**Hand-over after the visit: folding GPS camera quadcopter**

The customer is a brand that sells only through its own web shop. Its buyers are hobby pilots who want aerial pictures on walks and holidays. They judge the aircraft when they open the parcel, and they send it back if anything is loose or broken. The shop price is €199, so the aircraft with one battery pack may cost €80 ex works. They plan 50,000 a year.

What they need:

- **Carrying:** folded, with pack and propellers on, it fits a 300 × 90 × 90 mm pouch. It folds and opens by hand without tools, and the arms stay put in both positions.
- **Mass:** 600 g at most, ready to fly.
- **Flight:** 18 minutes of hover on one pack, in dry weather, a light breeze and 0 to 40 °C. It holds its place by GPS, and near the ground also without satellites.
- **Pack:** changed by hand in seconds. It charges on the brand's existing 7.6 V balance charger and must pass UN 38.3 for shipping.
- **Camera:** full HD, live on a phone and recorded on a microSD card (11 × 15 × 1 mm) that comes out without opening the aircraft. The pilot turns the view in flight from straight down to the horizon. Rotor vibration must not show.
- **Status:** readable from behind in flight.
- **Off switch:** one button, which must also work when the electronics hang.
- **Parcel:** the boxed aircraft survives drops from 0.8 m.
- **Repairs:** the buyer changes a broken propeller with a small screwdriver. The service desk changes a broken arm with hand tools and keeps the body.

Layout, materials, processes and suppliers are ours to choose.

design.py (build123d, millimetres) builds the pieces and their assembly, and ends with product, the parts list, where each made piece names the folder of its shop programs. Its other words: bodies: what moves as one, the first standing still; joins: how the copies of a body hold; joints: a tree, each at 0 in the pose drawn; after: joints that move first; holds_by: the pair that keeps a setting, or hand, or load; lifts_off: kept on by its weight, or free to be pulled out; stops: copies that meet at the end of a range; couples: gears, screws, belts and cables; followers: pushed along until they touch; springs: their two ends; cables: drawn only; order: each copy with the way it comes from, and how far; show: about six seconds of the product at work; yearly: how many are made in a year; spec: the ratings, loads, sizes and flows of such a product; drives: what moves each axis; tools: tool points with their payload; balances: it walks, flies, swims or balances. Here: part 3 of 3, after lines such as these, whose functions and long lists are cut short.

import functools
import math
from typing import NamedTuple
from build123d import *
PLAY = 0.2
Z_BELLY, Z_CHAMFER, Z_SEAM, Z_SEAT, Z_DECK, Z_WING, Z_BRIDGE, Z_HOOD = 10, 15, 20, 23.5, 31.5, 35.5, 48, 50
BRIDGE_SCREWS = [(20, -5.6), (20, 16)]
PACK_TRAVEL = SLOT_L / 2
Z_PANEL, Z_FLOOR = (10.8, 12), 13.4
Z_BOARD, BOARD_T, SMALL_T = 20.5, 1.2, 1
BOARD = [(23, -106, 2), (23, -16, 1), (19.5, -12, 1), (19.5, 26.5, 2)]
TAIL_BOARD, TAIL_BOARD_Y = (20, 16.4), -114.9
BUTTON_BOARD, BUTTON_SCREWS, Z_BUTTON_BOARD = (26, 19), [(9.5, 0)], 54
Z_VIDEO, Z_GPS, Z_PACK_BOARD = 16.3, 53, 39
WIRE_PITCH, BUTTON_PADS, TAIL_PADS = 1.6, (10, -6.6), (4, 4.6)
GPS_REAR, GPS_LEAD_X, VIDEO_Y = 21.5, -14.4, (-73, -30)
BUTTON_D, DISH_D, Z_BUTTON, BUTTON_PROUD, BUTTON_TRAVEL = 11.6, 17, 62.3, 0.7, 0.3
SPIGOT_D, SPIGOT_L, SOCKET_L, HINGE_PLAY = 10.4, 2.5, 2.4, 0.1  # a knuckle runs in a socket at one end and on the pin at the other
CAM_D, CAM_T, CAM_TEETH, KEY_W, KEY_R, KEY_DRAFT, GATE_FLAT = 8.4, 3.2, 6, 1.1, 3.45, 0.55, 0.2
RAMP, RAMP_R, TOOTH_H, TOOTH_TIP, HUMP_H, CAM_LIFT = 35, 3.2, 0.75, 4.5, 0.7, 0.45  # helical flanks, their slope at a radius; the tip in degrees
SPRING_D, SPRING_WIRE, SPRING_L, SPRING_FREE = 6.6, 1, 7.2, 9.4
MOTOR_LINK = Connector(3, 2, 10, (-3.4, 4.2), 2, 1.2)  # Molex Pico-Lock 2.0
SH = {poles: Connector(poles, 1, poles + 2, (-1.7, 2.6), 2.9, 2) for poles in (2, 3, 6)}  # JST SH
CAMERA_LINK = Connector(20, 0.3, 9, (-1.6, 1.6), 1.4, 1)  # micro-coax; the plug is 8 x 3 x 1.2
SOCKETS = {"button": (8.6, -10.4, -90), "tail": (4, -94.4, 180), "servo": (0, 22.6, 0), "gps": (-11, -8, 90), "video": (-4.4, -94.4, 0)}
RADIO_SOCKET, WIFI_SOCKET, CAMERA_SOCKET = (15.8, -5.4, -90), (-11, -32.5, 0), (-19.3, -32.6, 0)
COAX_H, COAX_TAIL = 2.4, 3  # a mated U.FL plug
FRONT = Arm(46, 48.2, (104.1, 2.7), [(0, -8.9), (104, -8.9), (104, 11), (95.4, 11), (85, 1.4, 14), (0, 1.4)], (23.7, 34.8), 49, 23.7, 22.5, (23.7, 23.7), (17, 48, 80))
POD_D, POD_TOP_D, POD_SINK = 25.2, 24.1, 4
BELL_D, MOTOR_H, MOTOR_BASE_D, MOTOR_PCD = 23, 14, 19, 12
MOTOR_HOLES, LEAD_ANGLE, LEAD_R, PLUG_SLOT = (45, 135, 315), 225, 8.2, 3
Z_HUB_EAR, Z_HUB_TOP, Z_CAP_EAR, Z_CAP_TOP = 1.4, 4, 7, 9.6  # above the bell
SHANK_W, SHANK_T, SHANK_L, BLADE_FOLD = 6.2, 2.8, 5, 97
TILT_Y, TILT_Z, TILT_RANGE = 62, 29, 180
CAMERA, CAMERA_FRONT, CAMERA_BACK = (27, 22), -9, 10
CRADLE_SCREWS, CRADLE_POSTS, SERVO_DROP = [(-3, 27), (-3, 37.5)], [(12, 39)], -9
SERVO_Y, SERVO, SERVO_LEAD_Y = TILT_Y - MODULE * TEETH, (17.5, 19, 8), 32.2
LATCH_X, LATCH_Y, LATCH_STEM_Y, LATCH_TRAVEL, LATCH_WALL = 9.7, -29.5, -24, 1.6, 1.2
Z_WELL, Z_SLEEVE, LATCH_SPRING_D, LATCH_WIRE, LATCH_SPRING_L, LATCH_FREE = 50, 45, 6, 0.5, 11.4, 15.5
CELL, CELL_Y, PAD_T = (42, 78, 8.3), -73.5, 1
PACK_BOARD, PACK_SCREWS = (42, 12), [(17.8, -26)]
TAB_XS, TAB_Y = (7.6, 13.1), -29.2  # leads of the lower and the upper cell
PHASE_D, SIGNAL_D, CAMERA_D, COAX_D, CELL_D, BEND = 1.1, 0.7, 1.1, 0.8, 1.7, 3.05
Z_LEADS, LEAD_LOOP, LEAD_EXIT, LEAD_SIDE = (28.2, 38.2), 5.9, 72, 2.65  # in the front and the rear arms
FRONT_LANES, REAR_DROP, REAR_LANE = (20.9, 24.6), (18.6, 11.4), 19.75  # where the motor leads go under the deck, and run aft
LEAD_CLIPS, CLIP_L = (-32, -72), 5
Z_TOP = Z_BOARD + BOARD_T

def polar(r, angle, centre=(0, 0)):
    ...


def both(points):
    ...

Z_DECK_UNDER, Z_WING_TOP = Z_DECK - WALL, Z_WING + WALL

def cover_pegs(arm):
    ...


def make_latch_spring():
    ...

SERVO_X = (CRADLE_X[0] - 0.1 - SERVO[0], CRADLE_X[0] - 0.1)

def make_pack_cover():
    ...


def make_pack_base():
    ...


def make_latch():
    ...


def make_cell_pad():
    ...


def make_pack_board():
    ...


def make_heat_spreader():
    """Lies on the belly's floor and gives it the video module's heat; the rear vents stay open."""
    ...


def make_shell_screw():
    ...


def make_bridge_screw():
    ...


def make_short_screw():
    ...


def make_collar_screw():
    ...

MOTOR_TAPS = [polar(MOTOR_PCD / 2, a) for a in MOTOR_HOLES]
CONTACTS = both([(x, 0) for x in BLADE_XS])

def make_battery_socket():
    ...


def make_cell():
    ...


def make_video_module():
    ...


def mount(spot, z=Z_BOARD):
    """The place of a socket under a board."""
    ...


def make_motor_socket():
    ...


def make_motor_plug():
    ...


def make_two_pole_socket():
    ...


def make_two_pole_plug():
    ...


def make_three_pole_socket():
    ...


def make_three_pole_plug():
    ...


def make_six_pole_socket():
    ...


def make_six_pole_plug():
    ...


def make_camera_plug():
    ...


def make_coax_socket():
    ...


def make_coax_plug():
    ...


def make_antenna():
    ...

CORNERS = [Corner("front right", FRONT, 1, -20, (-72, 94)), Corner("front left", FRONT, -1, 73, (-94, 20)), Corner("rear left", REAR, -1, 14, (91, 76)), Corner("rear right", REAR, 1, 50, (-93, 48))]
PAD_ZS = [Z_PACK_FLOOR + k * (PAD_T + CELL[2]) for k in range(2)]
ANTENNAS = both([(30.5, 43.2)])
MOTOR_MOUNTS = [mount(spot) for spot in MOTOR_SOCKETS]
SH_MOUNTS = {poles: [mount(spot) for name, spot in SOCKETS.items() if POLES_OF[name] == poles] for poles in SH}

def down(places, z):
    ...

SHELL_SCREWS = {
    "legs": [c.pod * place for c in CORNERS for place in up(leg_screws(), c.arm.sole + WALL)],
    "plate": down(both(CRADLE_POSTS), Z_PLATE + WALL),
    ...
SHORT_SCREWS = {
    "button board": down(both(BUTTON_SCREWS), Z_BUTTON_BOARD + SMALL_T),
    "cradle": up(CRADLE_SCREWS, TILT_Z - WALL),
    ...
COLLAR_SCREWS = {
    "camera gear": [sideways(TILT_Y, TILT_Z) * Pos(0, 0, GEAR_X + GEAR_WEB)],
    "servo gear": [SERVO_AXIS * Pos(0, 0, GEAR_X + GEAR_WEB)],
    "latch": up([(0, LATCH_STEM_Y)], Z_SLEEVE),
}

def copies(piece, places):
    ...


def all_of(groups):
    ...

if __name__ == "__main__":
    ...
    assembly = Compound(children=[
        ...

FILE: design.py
        Pos() * make_video_module(),  # Video module-1
        Pos(0, 0, Z_FLOOR) * make_heat_spreader(),  # Heat spreader-1
        *copies(make_antenna(), down(ANTENNAS, Z_WING_TOP)),  # Antenna
        *copies(make_motor_socket(), MOTOR_MOUNTS),  # Motor socket
        *copies(make_motor_plug(), MOTOR_MOUNTS),  # Motor plug
        *copies(make_two_pole_socket(), SH_MOUNTS[2]),  # Two-pole socket
        *copies(make_two_pole_plug(), SH_MOUNTS[2]),  # Two-pole plug
        *copies(make_three_pole_socket(), SH_MOUNTS[3]),  # Three-pole socket
        *copies(make_three_pole_plug(), SH_MOUNTS[3]),  # Three-pole plug
        *copies(make_six_pole_socket(), SH_MOUNTS[6]),  # Six-pole socket
        *copies(make_six_pole_plug(), SH_MOUNTS[6]),  # Six-pole plug
        mount(RADIO_SOCKET) * make_coax_socket(),  # Coax socket-1
        *copies(make_coax_plug(), [mount(RADIO_SOCKET), mount(WIFI_SOCKET, Z_VIDEO)]),  # Coax plug
        mount(CAMERA_SOCKET, Z_VIDEO) * make_camera_plug(),  # Camera plug-1
        Pos() * make_pack_base(),  # Pack base-1
        Pos() * make_pack_cover(),  # Pack cover-1
        Pos() * make_latch(),  # Latch-1
        Pos(0, LATCH_STEM_Y, Z_WELL) * make_latch_spring(),  # Latch spring-1
        Pos(0, PACK_SCREWS[0][1], Z_PACK_BOARD) * make_pack_board(),  # Pack board-1
        Pos() * make_battery_socket(),  # Battery socket-1
        *copies(make_cell_pad(), [Pos(0, CELL_Y, z) for z in PAD_ZS]),  # Cell pad
        *copies(make_cell(), [Pos(0, CELL_Y, z + PAD_T) for z in PAD_ZS]),  # Cell
        *copies(make_shell_screw(), all_of(SHELL_SCREWS)),  # Shell screw
        *copies(make_short_screw(), all_of(SHORT_SCREWS)),  # Short screw
        *copies(make_bridge_screw(), down(both(BRIDGE_SCREWS), Z_HOOD)),  # Bridge screw
        *copies(make_collar_screw(), all_of(COLLAR_SCREWS)),  # Collar screw
    ])


# The product

X, Y, Z, BELOW = [1, 0, 0], [0, 1, 0], [0, 0, 1], [0, 0, -1]
GREY, DARK, BLACK, SILVER = "#4b4c4a plastic", "#26272a plastic", "#1b1c20 plastic", "#a9acb0 plastic"
# A motor draws 2.5 A at hover (7,300 rpm, 1.2 N) and 4.5 A at full throttle (10,000 rpm, 2.2 N), in its propeller's wash; 7 A is its peak.
MOTOR = "brushless outrunner motor 1806, 1600 rpm/V, 7.6 V 7 A, N42SH"
TILT_SERVO = "micro servo 5 V 0.2 A, 180 degrees, 0.05 N m, with gears and potentiometer"
SENSOR = "camera module 2048 x 1152 with lens and thermal pad, 3.3 V 0.5 W"
TACT = "tactile push switch PTS645SM43, 6 x 6 x 4.3, 50 mA"
PLUG = "battery blade connector, 6 pins, 3 mm pitch, 30 A"


def made(material, finish, *names):
    return {name: {"folder": name.lower().replace(" ", "_"), "material": material, "finish": finish} for name in names}


def bought(what, finish, material, grams, **more):
    return {"bought": what, "finish": finish, "material": material, "grams": grams, **more}


def tapped(d, pitch, place, z0, z1):
    return {"male": False, "d": d, "pitch": pitch, "from": [*place, z0], "to": [*place, z1]}


def named(piece, *numbers):
    return [f"{piece}-{n}" for n in numbers]


def screws(group):
    """The copies of one group of screws."""
    for piece, groups in (("Shell screw", SHELL_SCREWS), ("Short screw", SHORT_SCREWS), ("Collar screw", COLLAR_SCREWS)):
        if group in groups:
            first = 1 + sum(len(groups[g]) for g in list(groups)[:list(groups).index(group)])
            return named(piece, *range(first, first + len(groups[group])))


def point(place, *local):
    return [round(v, 3) for v in (place * Pos(*local)).position]


def put(names, way=None, travel=30, **more):
    return {"put": [names] if isinstance(names, str) else names, **({"from": way, "travel": travel} if way else {}), **more}


def plug_in(name, place):
    """A plug is brought up in front of its socket and pushed home."""
    out = Vector(point(place, 0, 7, 0)) - place.position
    return {"put": [name], "path": [[round(v, 3) for v in out], [0, 0, -30]]}


def group(name, *steps):
    return {"group": name, "steps": list(steps)}


bodies, joints, joins, stops, followers, springs, drives, bench_steps, propeller_steps = {"frame": ["Frame-1"]}, [], [], [], [], [], [], [], []
for n, c in enumerate(CORNERS, 1):
    arm, cover = (f"{c.name.capitalize()} {kind}-1" for kind in ("arm", "cover"))
    leg, seat, rest = (f"Front leg-{n}", "Frame-1", "Chin-1") if c.arm is FRONT else (f"Rear leg-{n - 2}", "Hinge bridge-1", "Pack cover-1")
    foot, cam, spring, base, stator, winding, bell, ring, magnets, hub, cap, screw_on = (f"{piece}-{n}" for piece in ("Foot", "Detent cam", "Detent spring", "Motor base", "Motor stator", "Motor winding", "Motor bell", "Motor ring", "Motor magnets", "Hub", "Hub cap", "Propeller screw"))
    bearings, pins, motor_screws = named("Motor bearing", 2 * n - 1, 2 * n), named("Blade pin", 2 * n - 1, 2 * n), named("Motor screw", 3 * n - 2, 3 * n - 1, 3 * n)
    blades, leg_fixing = named("Blade A" if c.hand > 0 else "Blade B", *((1, 2) if c.arm is FRONT else (3, 4))), screws("legs")[2 * n - 2:2 * n]
    link, fold, rotor, detent = (f"{c.name} {kind}" for kind in ("arm", "fold", "rotor", "detent"))
    bodies |= {link: [arm, cover, leg, foot, spring, base, stator, winding, *bearings, *motor_screws, *leg_fixing], detent: [cam], rotor: [bell, ring, magnets, hub, cap, screw_on, *pins]}
    joins += [[foot, leg, "press"], *([pin, hub, "press"] for pin in pins), [cover, arm, "weld"]]
    joins += [[screw_on, bell, "glue"], *([fixing, base, "glue"] for fixing in motor_screws)]  # a thread-locking patch that a driver undoes
    joints += [
        {"name": fold, "type": "hinge", "on": "frame", "moves": link, "at": point(c.hinge, 0, 0, sum(c.arm.knuckle) / 2), "axis": [0, 0, c.hand], "range": [0, c.arm.fold], "holds_by": [cam, seat]},
        {"name": detent, "type": "slide", "on": link, "moves": detent, "at": point(c.cam, 0, 0, 0), "axis": Z if c.arm is FRONT else BELOW, "range": [0, CAM_LIFT + HINGE_PLAY]},
        {"name": rotor, "type": "hinge", "on": link, "moves": rotor, "at": point(c.rotor, 0, 0, MOTOR_H / 2), "axis": [0, 0, c.hand]},
    ]
    stops += [{"joint": fold, "at": 0, "between": [arm, seat]}, {"joint": fold, "at": c.arm.fold, "between": [arm, rest]}]
    followers.append({"joint": detent, "between": [cam, seat], "toward": -1})
    springs.append({"copy": spring, "from": [link, point(c.cam, 0, 0, -CAM_T - SPRING_L)], "to": [detent, point(c.cam, 0, 0, -CAM_T)]})
    drives.append({"joint": rotor, "by": [stator, bell], "rated": 0.03, "peak": 0.04, "speed": 60000})
    for k in range(2):
        blade, other = f"{c.name} blade {k + 1}", f"{c.name} blade {2 - k}"
        ends = [-BLADE_FOLD - c.folds[k], BLADE_FOLD - c.folds[k]]
        bodies[blade] = [blades[k]]
        joints.append({"name": blade, "type": "hinge", "on": rotor, "moves": blade, "at": point(c.blade(k), 0, 0, 0), "axis": Z, "range": ends, "after": {other: -c.folds[1 - k]}, "holds_by": "load"})
        stops += [{"joint": blade, "at": end, "between": [blades[k], cap]} for end in ends]
    mouth = BELOW if c.arm is FRONT else Z  # grease keeps spring and cam in the knuckle, where the cam is keyed even while the spring is free
    bench_steps += [
        group(link, put(arm), put([base, stator, winding, *bearings, bell, ring, magnets], Z), put(motor_screws, BELOW, 40), put(cover, BELOW),
              put(leg, BELOW), put(leg_fixing, BELOW, 45), put(foot, BELOW), put(spring, mouth), put(cam, mouth)),
        group(f"{c.name} propeller", put(hub), put(pins, BELOW), put(blades, Z), put(cap, Z)),
    ]
    propeller_steps += [put(f"@{c.name} propeller", Z), put(screw_on, Z)]

# Each plug with its socket and their place
LINKS = [(f"{kind} plug-{n}", f"{kind} socket-{n}", place) for kind, places in (("Motor", MOTOR_MOUNTS), ("Two-pole", SH_MOUNTS[2]), ("Three-pole", SH_MOUNTS[3]), ("Six-pole", SH_MOUNTS[6])) for n, place in enumerate(places, 1)]
BOARD_SOCKETS = [*(taker for _, taker, _ in LINKS), "Coax socket-1"]
VIDEO_PLUG = "Six-pole plug-2"
PLUGGED = [*(link[:2] for link in LINKS), ("Coax plug-1", "Coax socket-1"), ("Coax plug-2", "Video module-1"), ("Camera plug-1", "Video module-1")]
CAMERA_COPIES = ["Camera housing-1", "Camera back-1", "Camera bezel-1", "Camera glass-1", "Camera module-1", "Camera pad-1", "Tilt gear-1", "Friction washer-1", *screws("camera"), *screws("camera gear")]
CONTACT_COPIES = named("Contact blade", *range(1, len(CONTACTS) + 1))
UNFOLD = {f"{c.name} blade {k + 1}": -c.folds[k] for c in CORNERS for k in range(2)}


def cable(d, colour, corners):
    """A lead along corners (body, point), bent at three diameters; at a corner of no body it lies free."""
    points = [Vector(p) for _, p in corners]
    ways = [(b - a).normalized() for a, b in zip(points, points[1:])]
    through = [(corners[0][0], points[0], ways[0])]
    for (body, _), p, a, b in zip(corners[1:], points[1:], ways, ways[1:]):
        run = BEND * d * math.tan(math.radians(a.get_angle(b)) / 2)
        if body is None:
            through.append((through[-1][0], p - a * run, a))
        else:
            through += [(body, p - a * run, a), (body, p + b * run, b)][:2 if run > 0.05 else 1]
    through.append((corners[-1][0], points[-1], ways[-1]))
    return {"d": d, "finish": f"{colour} rubber", "through": [[body, [round(v, 2) for v in p], [round(v, 3) for v in way]] for body, p, way in through]}


def beside(corners, offset):
    """The corners of a core that keeps its offset from the middle of a flat loom."""
    points, offset, core = [Vector(p) for _, p in corners], Vector(offset), []
    ways = [(b - a).normalized() for a, b in zip(points, points[1:])]
    for (body, _), p, a, b in zip(corners, points, ways[:1] + ways, ways + ways[-1:]):
        mitre = (a + b).normalized()
        core.append((body, p + offset - a * (offset.dot(mitre) / a.dot(mitre))))
        offset -= mitre * (2 * offset.dot(mitre))
    return core


def fixed(*points, body="frame"):
    return [(body, p) for p in points]


def poles(link, place, reach=0):
    """Where the cores leave a plug, or so much further on."""
    return [Vector(point(place, link.pitch * (k - (link.poles - 1) / 2), link.ends[1] + link.grip + reach, -link.height / 2)) for k in range(link.poles)]


def loom(colours, name, *points):
    """Signal cores side by side, from their plug under the main board."""
    ends = poles(SH[len(colours)], mount(SOCKETS[name]))
    middle = (ends[0] + ends[-1]) / 2
    return [beside(fixed(middle, *points), end - middle) for end in ends]


def phase_leads(c, place):
    """From the winding down the pod, along the arm, round the cam's boss, out of the knuckle's notch, aft under the deck and round the board's edge to the plug."""
    front, link = c.arm is FRONT, f"{c.name} arm"
    local = lambda x, y, z: Vector(point(c.hinge, x, c.hand * y, z))
    x, y, z = polar(LEAD_R, LEAD_ANGLE, c.arm.pod)[0], cover_pegs(c.arm)[0][1] + LEAD_SIDE, Z_LEADS[not front]
    turning = (LEAD_LOOP, LEAD_LOOP * math.tan(math.radians(LEAD_EXIT / 2)))
    arm = fixed(local(x, y, c.arm.seat + POD_SINK), local(x, y, max(z, c.arm.seam + 2)), local(LEAD_LOOP, y, z), body=link)
    arm += fixed(*(local(*polar(LEAD_LOOP / math.cos(math.radians(LEAD_EXIT / 4)), LEAD_EXIT * k / 4), z) for k in (1, 3)), body=link)
    start, way = local(*turning, z), local(*polar(1, LEAD_EXIT + 90), z) - local(0, 0, z)
    lane, aft = (c.side * x for x in (FRONT_LANES if front else (REAR_DROP[0], REAR_LANE)))
    meet, low = start + way * ((lane - start.X) / way.X), Z_LEADS[0]
    if front:
        body = [(None, meet), *fixed((lane, -4.6, low), (aft, -9.2, low), (aft, -12, low))]
    else:
        body = fixed(meet, (lane, REAR_DROP[1], z), (lane, REAR_DROP[1], low), (lane, -4, low), (aft, -12, low), (aft, LEAD_CLIPS[-1] - 3, low))
    cores = sorted((beside(arm + body, (local(k * (PHASE_D + 0.02), 0, 0) - local(0, 0, 0))) for k in (-1, 0, 1)), key=lambda core: core[-1][1].Z)
    leads = []
    for colour, core, end in zip(("black", "red", "yellow"), cores, sorted(poles(MOTOR_LINK, place), key=lambda p: abs(p.X))):
        if front:
            knee = end.Y + 1.8
            drop = knee + abs(aft - end.X)
            core = core[:-1] + fixed((aft, drop, core[-1][1].Z), (aft, drop, end.Z), (end.X, knee, end.Z))
        else:
            drop, over = BOARD[0][1] - 2.1, end.Z + 2.1 * BEND * PHASE_D
            core += fixed((end.X, drop + 22, core[-1][1].Z), (end.X, drop + 8, over), (end.X, drop, over), (end.X, drop, end.Z))
        leads.append(cable(PHASE_D, colour, core + fixed(end)))
    return leads


def harness():
    """The leads of servo, GPS, button, tail lights, video module, camera, antennas and cells."""
    (servo_x, _, _), (_, gps_y, _), (_, key_y, _), (video_x, video_y, _), (tail_x, _, _) = (SOCKETS[name] for name in ("servo", "gps", "button", "video", "tail"))
    under, over, gap, shaft, drop = Z_BOARD - SH[2].height / 2, Z_TOP + 2.8, 22, 13, -12.7  # under and over the board; beside it; the way down behind the bridge
    module, gps, aerial, tail = Z_VIDEO + SMALL_T + SH[6].height / 2, Z_GPS + SMALL_T + SH[6].height / 2, Z_WING_TOP + 1.2, Z_FLOOR + TAIL_BOARD[1] / 2 + TAIL_PADS[1]
    round_edge = lambda side, y, z=under: [(side * gap, y, z), (side * gap, y, over), (side * shaft, y, over), (side * shaft, y, Z_DECK + 2)]
    signal = lambda colours, cores: [cable(SIGNAL_D, colour, core) for colour, core in zip(colours, cores)]
    three, six = ("white", "red", "black"), ("red", "black", "blue", "green", "yellow", "white")
    leads = signal(three, loom(three, "servo", (servo_x, SERVO_LEAD_Y, under), (SERVO_DROP, SERVO_LEAD_Y, under), (SERVO_DROP, SERVO_LEAD_Y, TILT_Z), (SERVO_X[0], SERVO_LEAD_Y, TILT_Z)))
    leads += signal(six, loom(six, "video", (video_x, video_y + 6.4, under), (video_x, -81.5, Z_VIDEO - 1), (video_x, VIDEO_Y[0] - 2, module), (video_x, VIDEO_Y[0], module)))
    for k, core in enumerate(loom(six, "gps", *round_edge(-1, gps_y))):
        x = GPS_LEAD_X + k - 2.5
        leads += signal(six[k:], [core + fixed((x, drop, Z_HOOD), (x, drop, gps), (x, GPS_REAR, gps))])
    for k, core, end in zip((-0.5, 0.5), loom(three[:2], "button", *round_edge(1, key_y)), poles(SH[2], mount(SOCKETS["tail"]))[::-1]):
        x, y = BUTTON_PADS[0] + k * WIRE_PITCH, BUTTON_PADS[1]
        leads += signal(["red" if k < 0 else "white"], [core + fixed((x, drop, Z_BRIDGE - 2), (x, drop, Z_HOOD + 1.3), (x, y, Z_HOOD + 1.3), (x, y, Z_BUTTON_BOARD))])
        x = TAIL_PADS[0] + k * WIRE_PITCH
        leads += signal(["black" if k < 0 else "red"], [fixed(end, (end.X, -110, under), (x, -110, tail), (x, TAIL_BOARD_Y, tail))])
    low, high, (left, _, _), (x, y) = Z_VIDEO, Z_VIDEO + 1.3, CAMERA_SOCKET, ANTENNAS[0]
    end = sum(poles(CAMERA_LINK, mount(CAMERA_SOCKET, Z_VIDEO)), Vector()) / CAMERA_LINK.poles
    leads.append(cable(CAMERA_D, "black", [("camera", (-6.5, TILT_Y, TILT_Z)), *fixed(
        (-23.4, TILT_Y, TILT_Z), (-23.4, 50, TILT_Z), (-23, 38, low + 1), (-19.3, 28, low), (-19.3, 14, low), (-22.4, 6, low), (-22.4, -12, low), (left, -24, end.Z), end)]))
    end = Vector(point(mount(WIFI_SOCKET, Z_VIDEO), 0, COAX_TAIL, 0.6 - COAX_H))
    leads.append(cable(COAX_D, "grey", fixed(
        (-x, y, aerial), (-21.6, y, aerial), (-21.6, 38, aerial), (-21.6, 36, high + 1), (-19.3, 28, high), (-19.3, 14, high), (-22.4, 6, high), (-22.4, -9, high), (end.X, -26, end.Z), end)))
    end = Vector(point(mount(RADIO_SOCKET), 0, COAX_TAIL, 0.6 - COAX_H))
    leads.append(cable(COAX_D, "grey", fixed(end, *round_edge(1, end.Y - 0.01, end.Z)[:-1], (shaft, end.Y, 42), (shaft, 20, 42), (26.5, 25, 42), (26.5, 36, aerial), (x, y, aerial))))
    cells, top = CELL_Y + CELL[1] / 2, Z_PACK_BOARD + SMALL_T
    for side, colours in ((1, ("red", "black")), (-1, ("black", "red"))):
        lower, upper, z = side * TAB_XS[0], side * TAB_XS[1], PAD_ZS[1] + PAD_T + CELL[2] / 2
        leads.append(cable(CELL_D, colours[0], fixed((lower, cells, top + CELL_D / 2), (lower, TAB_Y, top + CELL_D / 2), body="pack")))
        leads.append(cable(CELL_D, colours[1], fixed((upper, cells, z), (upper, TAB_Y, z), (upper, TAB_Y, top), body="pack")))
    return leads


product = {
    "name": "Folding GPS camera quadcopter",
    "yearly": 50000,
    "pieces": {
        **made("PC-ABS", GREY, "Frame", "Hood", "Lower shell", "Chin", "Hinge bridge", "Button", "Front leg", "Rear leg", "Pack base", "Pack cover", "Latch"),
        **made("PC-ABS", GREY, *(f"{c.name.capitalize()} {kind}" for c in CORNERS for kind in ("arm", "cover"))),
        **made("ABS", "#85888c plastic", "Belly panel"),
        **made("ABS", SILVER, "Camera back", "Camera bezel"),
        **made("ABS", DARK, "Camera housing", "Upper cradle", "Lower cradle", "Damper plate"),
        **made("PA6-GF30", BLACK, "Hub", "Hub cap", "Blade A", "Blade B"),
        **made("acetal (POM)", "white plastic", "Detent cam", "Tilt gear"),
        **made("PC", "#10141f clear plastic", "Lamp window"),
        **made("PC", "#d5d9de plastic", "Tail lens"),
        **made("PC", "#565c56 plastic", "Deck sheet"),
        **made("TPE", "black rubber", "Foot"),
        **made("silicone", "black rubber", "Damper", "Sonar sleeve"),
        **made("foam", "black foam", "Cell pad", "Button cushion", "Friction washer"),
        **made("bolt steel 23MnB4", "nickel", "Hinge pin"),
        **made("cold-heading steel C10C", "nickel", "Blade pin"),
        **made("spring steel", "steel", "Detent spring", "Latch spring"),
        **made("aluminium 5052-H32", "aluminium", "Heat spreader"),
        **made("FR4", "black", "Main board", "Button board", "Tail board", "Pack board"),
        "Motor base": bought(MOTOR, "aluminium", "aluminium", 2.5, threads=[tapped(2, 0.4, place, 0, 3) for place in MOTOR_TAPS]),
        "Motor stator": bought(MOTOR, "blackened steel", "electrical steel", 6),
        "Motor winding": bought(MOTOR, "copper", "copper", 2.7),
        "Motor bearing": bought(MOTOR, "steel", "steel", 0.3),
        "Motor bell": bought(MOTOR, "aluminium", "aluminium", 2.1, threads=[tapped(2.5, 0.45, (0, 0), MOTOR_H + Z_HUB_TOP - PLAY, MOTOR_H - 1.6)]),
        "Motor ring": bought(MOTOR, "zinc steel", "steel", 4.7),
        "Motor magnets": bought(MOTOR, "nickel", "NdFeB", 2.7),
        "Servo": bought(TILT_SERVO, BLACK, "ABS", 3.3),
        "Servo shaft": bought(TILT_SERVO, "white plastic", "acetal (POM)", 0.2),
        "Camera module": bought(SENSOR, "#30343c plastic", "PC", 2.6),
        "Camera pad": bought(SENSOR, "grey rubber", "silicone", 0.9),
        "Camera glass": bought("tinted cover glass 22 x 17 x 0.8", "#10141f clear glass", "glass", 0.7),
        "Flow camera": bought("optical flow camera module, 3.3 V 0.1 W", BLACK, "PC", 1.2),
        "Sonar": bought("ultrasonic transducer 40 kHz, 10 mm", "aluminium", "aluminium", 0.7),
        "Belly lamp": bought("white LED 5050, 3 V 60 mA", "#f2efd0 plastic", "silicone", 0.1),
        "GPS module": bought("GPS receiver module with ceramic patch and compass, 5 V 0.25 W", "#c9a27e ceramic", "ceramic", 9),
        "Video module": bought("5 GHz Wi-Fi video module with thermal pad and push-push microSD socket, 5 V 2 W", "#1f5a36 plastic", "FR4", 8),
        "Antenna": bought("adhesive 2.4 and 5 GHz dipole antenna 28 x 7", BLACK, "FR4", 0.4),
        "Switch": bought(TACT, BLACK, "PA6", 0.15),
        "Switch plunger": bought(TACT, BLACK, "PA6", 0.02),
        "Battery plug": bought(PLUG, BLACK, "PA6-GF30 V0", 2.6),
        "Contact blade": bought(PLUG, "gold", "brass", 0.25),
        "Battery socket": bought("battery blade socket, 6 poles, 3 mm pitch, 30 A", BLACK, "PA6-GF30 V0", 2.6),
        "Cell": bought("lithium polymer pouch cell 834278, 3.8 V 2800 mAh 15 C", "aluminium", "lithium polymer", 56),
        **{f"Motor {half}": bought(f"Molex Pico-Lock 2.0 {half}, 3 poles, 6.5 A", BLACK, "PA6-GF30 V0", 0.2) for half in ("socket", "plug")},
        **{f"{word}-pole {half}": bought(f"JST SH {half}, {n} poles, 1 A", "white plastic", "PA6", 0.02 * n) for word, n in (("Two", 2), ("Three", 3), ("Six", 6)) for half in ("socket", "plug")},
        **{f"Coax {half}": bought(f"U.FL {half}", "gold", "brass", 0.03) for half in ("socket", "plug")},
        "Camera plug": bought("micro-coax plug, 20 poles, 8 x 3 x 1.2", "nickel", "brass", 0.05),
        "Hinge washer": {"bought": "NYLON M4"},
        "Hinge clip": {"bought": "DIN6799 3.2"},
        "Motor screw": {"bought": "ISO7045 M2x4"},
        "Propeller screw": {"bought": "ISO7045 M2.5x8", "finish": "blackened steel"},
        "Shell screw": {"bought": "TAPPING 1.7x7", "finish": "nickel"},
        "Bridge screw": {"bought": "TAPPING 1.7x10", "finish": "nickel"},
        "Short screw": {"bought": "TAPPING 1.7x5", "finish": "blackened steel"},
        "Collar screw": bought("collar-head thread-forming screw 1.7 x 4.5", "nickel", "steel", 0.2, threads=[{"male": True, "d": 1.7, "pitch": -0.6, "from": [0, 0, 0], "to": [0, 0, -4.5]}]),
    },
    "bodies": {
        **bodies,
        "camera": CAMERA_COPIES,
        "servo shaft": ["Servo shaft-1", "Tilt gear-2", *screws("servo gear")],
        "button": ["Button-1", "Button cushion-1", "Switch plunger-1"],  # the cushion gives 0.6 mm before the plunger moves
        "pack": ["Pack base-1", "Pack cover-1", "Pack board-1", "Battery socket-1", "Latch spring-1", "Cell-1", "Cell-2", "Cell pad-1", "Cell pad-2", *screws("pack")],
        "latch": ["Latch-1", *screws("latch")],
    },
    "joins": [
        *joins,
        ["Lamp window-1", "Belly panel-1", "glue"],
        *([pin, "Frame-1", "press"] for pin in named("Hinge pin", 1, 2)),
        *([damper, holder, "press"] for damper in named("Damper", 1, 2, 3, 4) for holder in ("Frame-1", "Damper plate-1")),
        *([*pair, "press"] for pair in PLUGGED),  # gripped by their contact springs and locks
        ["Deck sheet-1", "Frame-1", "glue"], ["Heat spreader-1", "Lower shell-1", "glue"],  # peelable film and thermal tape
        ["Button cushion-1", "Button-1", "glue"], ["Antenna-1", "Frame-1", "glue"], ["Antenna-2", "Frame-1", "glue"],
        ["Camera bezel-1", "Camera housing-1", "glue"], ["Camera glass-1", "Camera housing-1", "glue"],
        *([part, "Main board-1", "solder"] for part in ("Battery plug-1", "Sonar-1", "Sonar-2", "Flow camera-1", "Belly lamp-1", "Belly lamp-2", *BOARD_SOCKETS)),
        ["Switch-1", "Button board-1", "solder"], ["Battery socket-1", "Pack board-1", "solder"],
        ["Cell pad-1", "Pack base-1", "glue"], ["Cell-1", "Cell pad-1", "glue"], ["Cell pad-2", "Cell-1", "glue"], ["Cell-2", "Cell pad-2", "glue"],
        ["Pack cover-1", "Pack base-1", "weld"],
    ],
    "joints": [
        *joints,
        {"name": "camera tilt", "type": "hinge", "on": "frame", "moves": "camera", "at": [0, TILT_Y, TILT_Z], "axis": X, "range": [0, TILT_RANGE]},
        {"name": "servo shaft", "type": "hinge", "on": "frame", "moves": "servo shaft", "at": [SERVO_X[1], SERVO_Y, TILT_Z], "axis": X},
        {"name": "button", "type": "slide", "on": "frame", "moves": "button", "at": [0, 0, Z_BUTTON], "axis": BELOW, "range": [0, BUTTON_TRAVEL], "holds_by": ["Switch-1", "Switch plunger-1"]},
        # The hooks hold the pack down over its travel; only at the rear end does it lift off
        {"name": "pack slide", "type": "slide", "on": "frame", "moves": "pack", "at": [0, CELL_Y, Z_DECK], "axis": [0, -1, 0], "range": [0, PACK_TRAVEL], "after": {"latch": LATCH_TRAVEL}, "lifts_off": True, "holds_by": ["Latch-1", "Hood-1"]},
        {"name": "latch", "type": "slide", "on": "pack", "moves": "latch", "at": [0, LATCH_STEM_Y, Z_WELL], "axis": BELOW, "range": [0, LATCH_TRAVEL]},
    ],
    "stops": [
        *stops,
        {"joint": "button", "at": 0, "between": ["Button-1", "Hood-1"]},
        {"joint": "button", "at": BUTTON_TRAVEL, "between": ["Switch plunger-1", "Switch-1"]},
        {"joint": "pack slide", "at": 0, "between": ["Pack base-1", "Frame-1"]},
        {"joint": "pack slide", "at": PACK_TRAVEL, "between": ["Pack base-1", "Frame-1"]},
        {"joint": "latch", "at": 0, "between": [*screws("latch"), "Pack cover-1"]},
        {"joint": "latch", "at": LATCH_TRAVEL, "between": ["Latch-1", "Pack cover-1"]},
    ],
    "couples": [{"follows": "servo shaft", "drive": "camera tilt", "ratio": -1, "between": ["Tilt gear-2", "Tilt gear-1"]}],
    "followers": followers,
    "springs": [*springs, {"copy": "Latch spring-1", "from": ["pack", [0, LATCH_STEM_Y, Z_WELL]], "to": ["latch", [0, LATCH_STEM_Y, Z_WELL + LATCH_SPRING_L]]}],
    "drives": [*drives, {"joint": "camera tilt", "by": ["Servo-1", "Servo shaft-1"], "rated": 0.02, "peak": 0.045, "speed": 30}],
    "tools": [{"on": "Camera housing-1", "at": [0, TILT_Y, TILT_Z + CAMERA_FRONT], "payload_kg": 0}],
    "balances": True,
    # Rails: pack 7.6 V, 8 A at hover and 25 A peak, from two cells through the pack board's 30 A fuse and protection to the battery blades;
    #   cell tap (behind a 1 A fuse) and thermistor have a blade each, for the processor and for the balancing charger;
    #   5 V 2 A from the main board's step-down, which the button starts and the processor holds on; 3.3 V 0.6 A from its linear regulator.
    # Rotor motors: a sensorless speed controller each on the main board (7.6 V, six 35 A FETs), three phase leads through the arm's knuckle to a locking plug.
    # Tilt servo: 5 V and a processor output, three-core lead. GPS and compass: 5 V, UART and I2C, six-core lead.
    # Video module: 5 V on doubled cores and UART, six-core lead; it feeds the camera by a micro-coax bundle through the left trunnion, and the left antenna by a coax.
    # Radio: on the main board, coax to the right antenna. Tail lights: 5 V, switched low, two cores.
    # Sonars (15 V peak to peak from a bridge driver; two amplifier stages), flow camera and belly lamps are soldered to the main board.
    # Button: two cores to the step-down's enable and a processor input. Held for about 4 s, it shuts the step-down by a timer of its own, whatever
    #   the processor does; the speed controllers lose their supply, and resistors hold every FET of the bridges off.
    "cables": [*(lead for c, place in zip(CORNERS, MOTOR_MOUNTS) for lead in phase_leads(c, place)), *harness()],
    # Each lead comes with its piece and is laid in the open: a motor's before the cover is welded on. All sockets face the open belly, and
    # the plugs go in once the boards are screwed down. Chin, belly and hood carry no lead.
    "order": [
        *bench_steps,
        group("button board", put("Button board-1"), put(["Switch-1", "Switch plunger-1"], Z)),
        group("camera", put("Camera housing-1"), put(["Camera module-1", "Camera pad-1"], Z), put("Camera back-1", Z), put(screws("camera"), Z), put("Camera bezel-1", BELOW), put("Camera glass-1", BELOW)),
        group("cradle", put("Upper cradle-1"), put("@camera", BELOW), put(["Servo-1", "Servo shaft-1"], BELOW), put("Lower cradle-1", BELOW), put(screws("cradle"), BELOW),
              put("Friction washer-1", X), put("Tilt gear-1", X), put("Tilt gear-2", X), put(screws("camera gear") + screws("servo gear"), X)),
        group("main board", put("Main board-1"), put(["Battery plug-1", *CONTACT_COPIES], Z), put(["Flow camera-1", "Belly lamp-1", "Belly lamp-2", *BOARD_SOCKETS], BELOW),
              put(named("Sonar sleeve", 1, 2), BELOW), put(named("Sonar", 1, 2), BELOW)),
        group("panel", put("Belly panel-1"), put("Lamp window-1", Z)),
        group("belly", put("Lower shell-1"), put("@panel", BELOW), put(screws("panel"), Z), put("Heat spreader-1", Z)),
        group("hood", put("Hood-1"), put("Button-1", BELOW), put("Button cushion-1", BELOW)),
        group("pack board", put("Pack board-1"), put("Battery socket-1", BELOW)),
        group("pack cover", put("Pack cover-1"), put("Latch spring-1", Z), put("Latch-1", Z), put(screws("latch"), BELOW)),
        group(
            "aircraft",
            put("Frame-1"),
            put(named("Hinge pin", 1, 2), BELOW, 45), put(named("Antenna", 1, 2), Z),
            put(named("Damper", 1, 2, 3, 4), Z), put("Damper plate-1", Z), put("@cradle", BELOW, 40), put(screws("plate"), Z),
            put("@front right arm", Z, 60), put("@front left arm", Z, 60), put(named("Hinge washer", 1, 2), Z), put("@rear left arm", Z, 60), put("@rear right arm", Z, 60),
            # The long screws bite while the springs are still free, and draw the bridge down
            put("Hinge bridge-1", Z), put(named("Bridge screw", 1, 2, 3, 4), Z), put(named("Hinge clip", 1, 2), Y, 6),
            put("@button board", Z), put(screws("button board"), Z), put("GPS module-1", Z), put(screws("gps"), Z),
            put("Tail lens-1", BELOW), put("Tail board-1", BELOW), put("@main board", BELOW, 40), put(screws("board"), BELOW),
            *(plug_in(name, place) for name, _, place in LINKS if name != VIDEO_PLUG), put("Coax plug-1", BELOW),
            put("Video module-1", BELOW), put(screws("video"), BELOW), plug_in(VIDEO_PLUG, mount(SOCKETS["video"])), plug_in("Camera plug-1", mount(CAMERA_SOCKET)), put("Coax plug-2", BELOW),
            put("Chin-1", BELOW), put(screws("chin"), Z), put("@belly", BELOW), put(screws("belly"), BELOW), put(screws("tail"), Z), put("Deck sheet-1", Z, 40),
            put("@hood", Z), put(screws("hood"), BELOW, 40),
            *propeller_steps,
        ),
        put("Pack base-1"), put("@pack board", Z), put(screws("pack"), Z), *(put(f"{piece}-{k}", Z) for k in (1, 2) for piece in ("Cell pad", "Cell")), put("@pack cover", Z, 40),
        # In use the pack is dropped on the deck and pushed forward, and its latch's ramp dips under the hood by itself
        put("@aircraft", path=[[0, PACK_TRAVEL, 0], [0, 0, -50]], aside={name: [0, 0, -LATCH_TRAVEL] for name in ("Latch-1", *screws("latch"))}),
    ],
    "show": [
        {"move": UNFOLD, "seconds": 0.8},
        {"move": {f"{c.name} fold": c.arm.fold / 2 for c in CORNERS}, "seconds": 0.8},
        {"move": {f"{c.name} fold": 0 for c in CORNERS}, "seconds": 0.8},
        {"light": True, "seconds": 0.3},
        {"move": {**{f"{c.name} rotor": 1800 for c in CORNERS}, "camera tilt": 90}, "seconds": 3, "steady": True},
    ],
    "spec": {"grams": 450, "volts": 7.6, "watts": 60, "run_hours": 0.3},
}
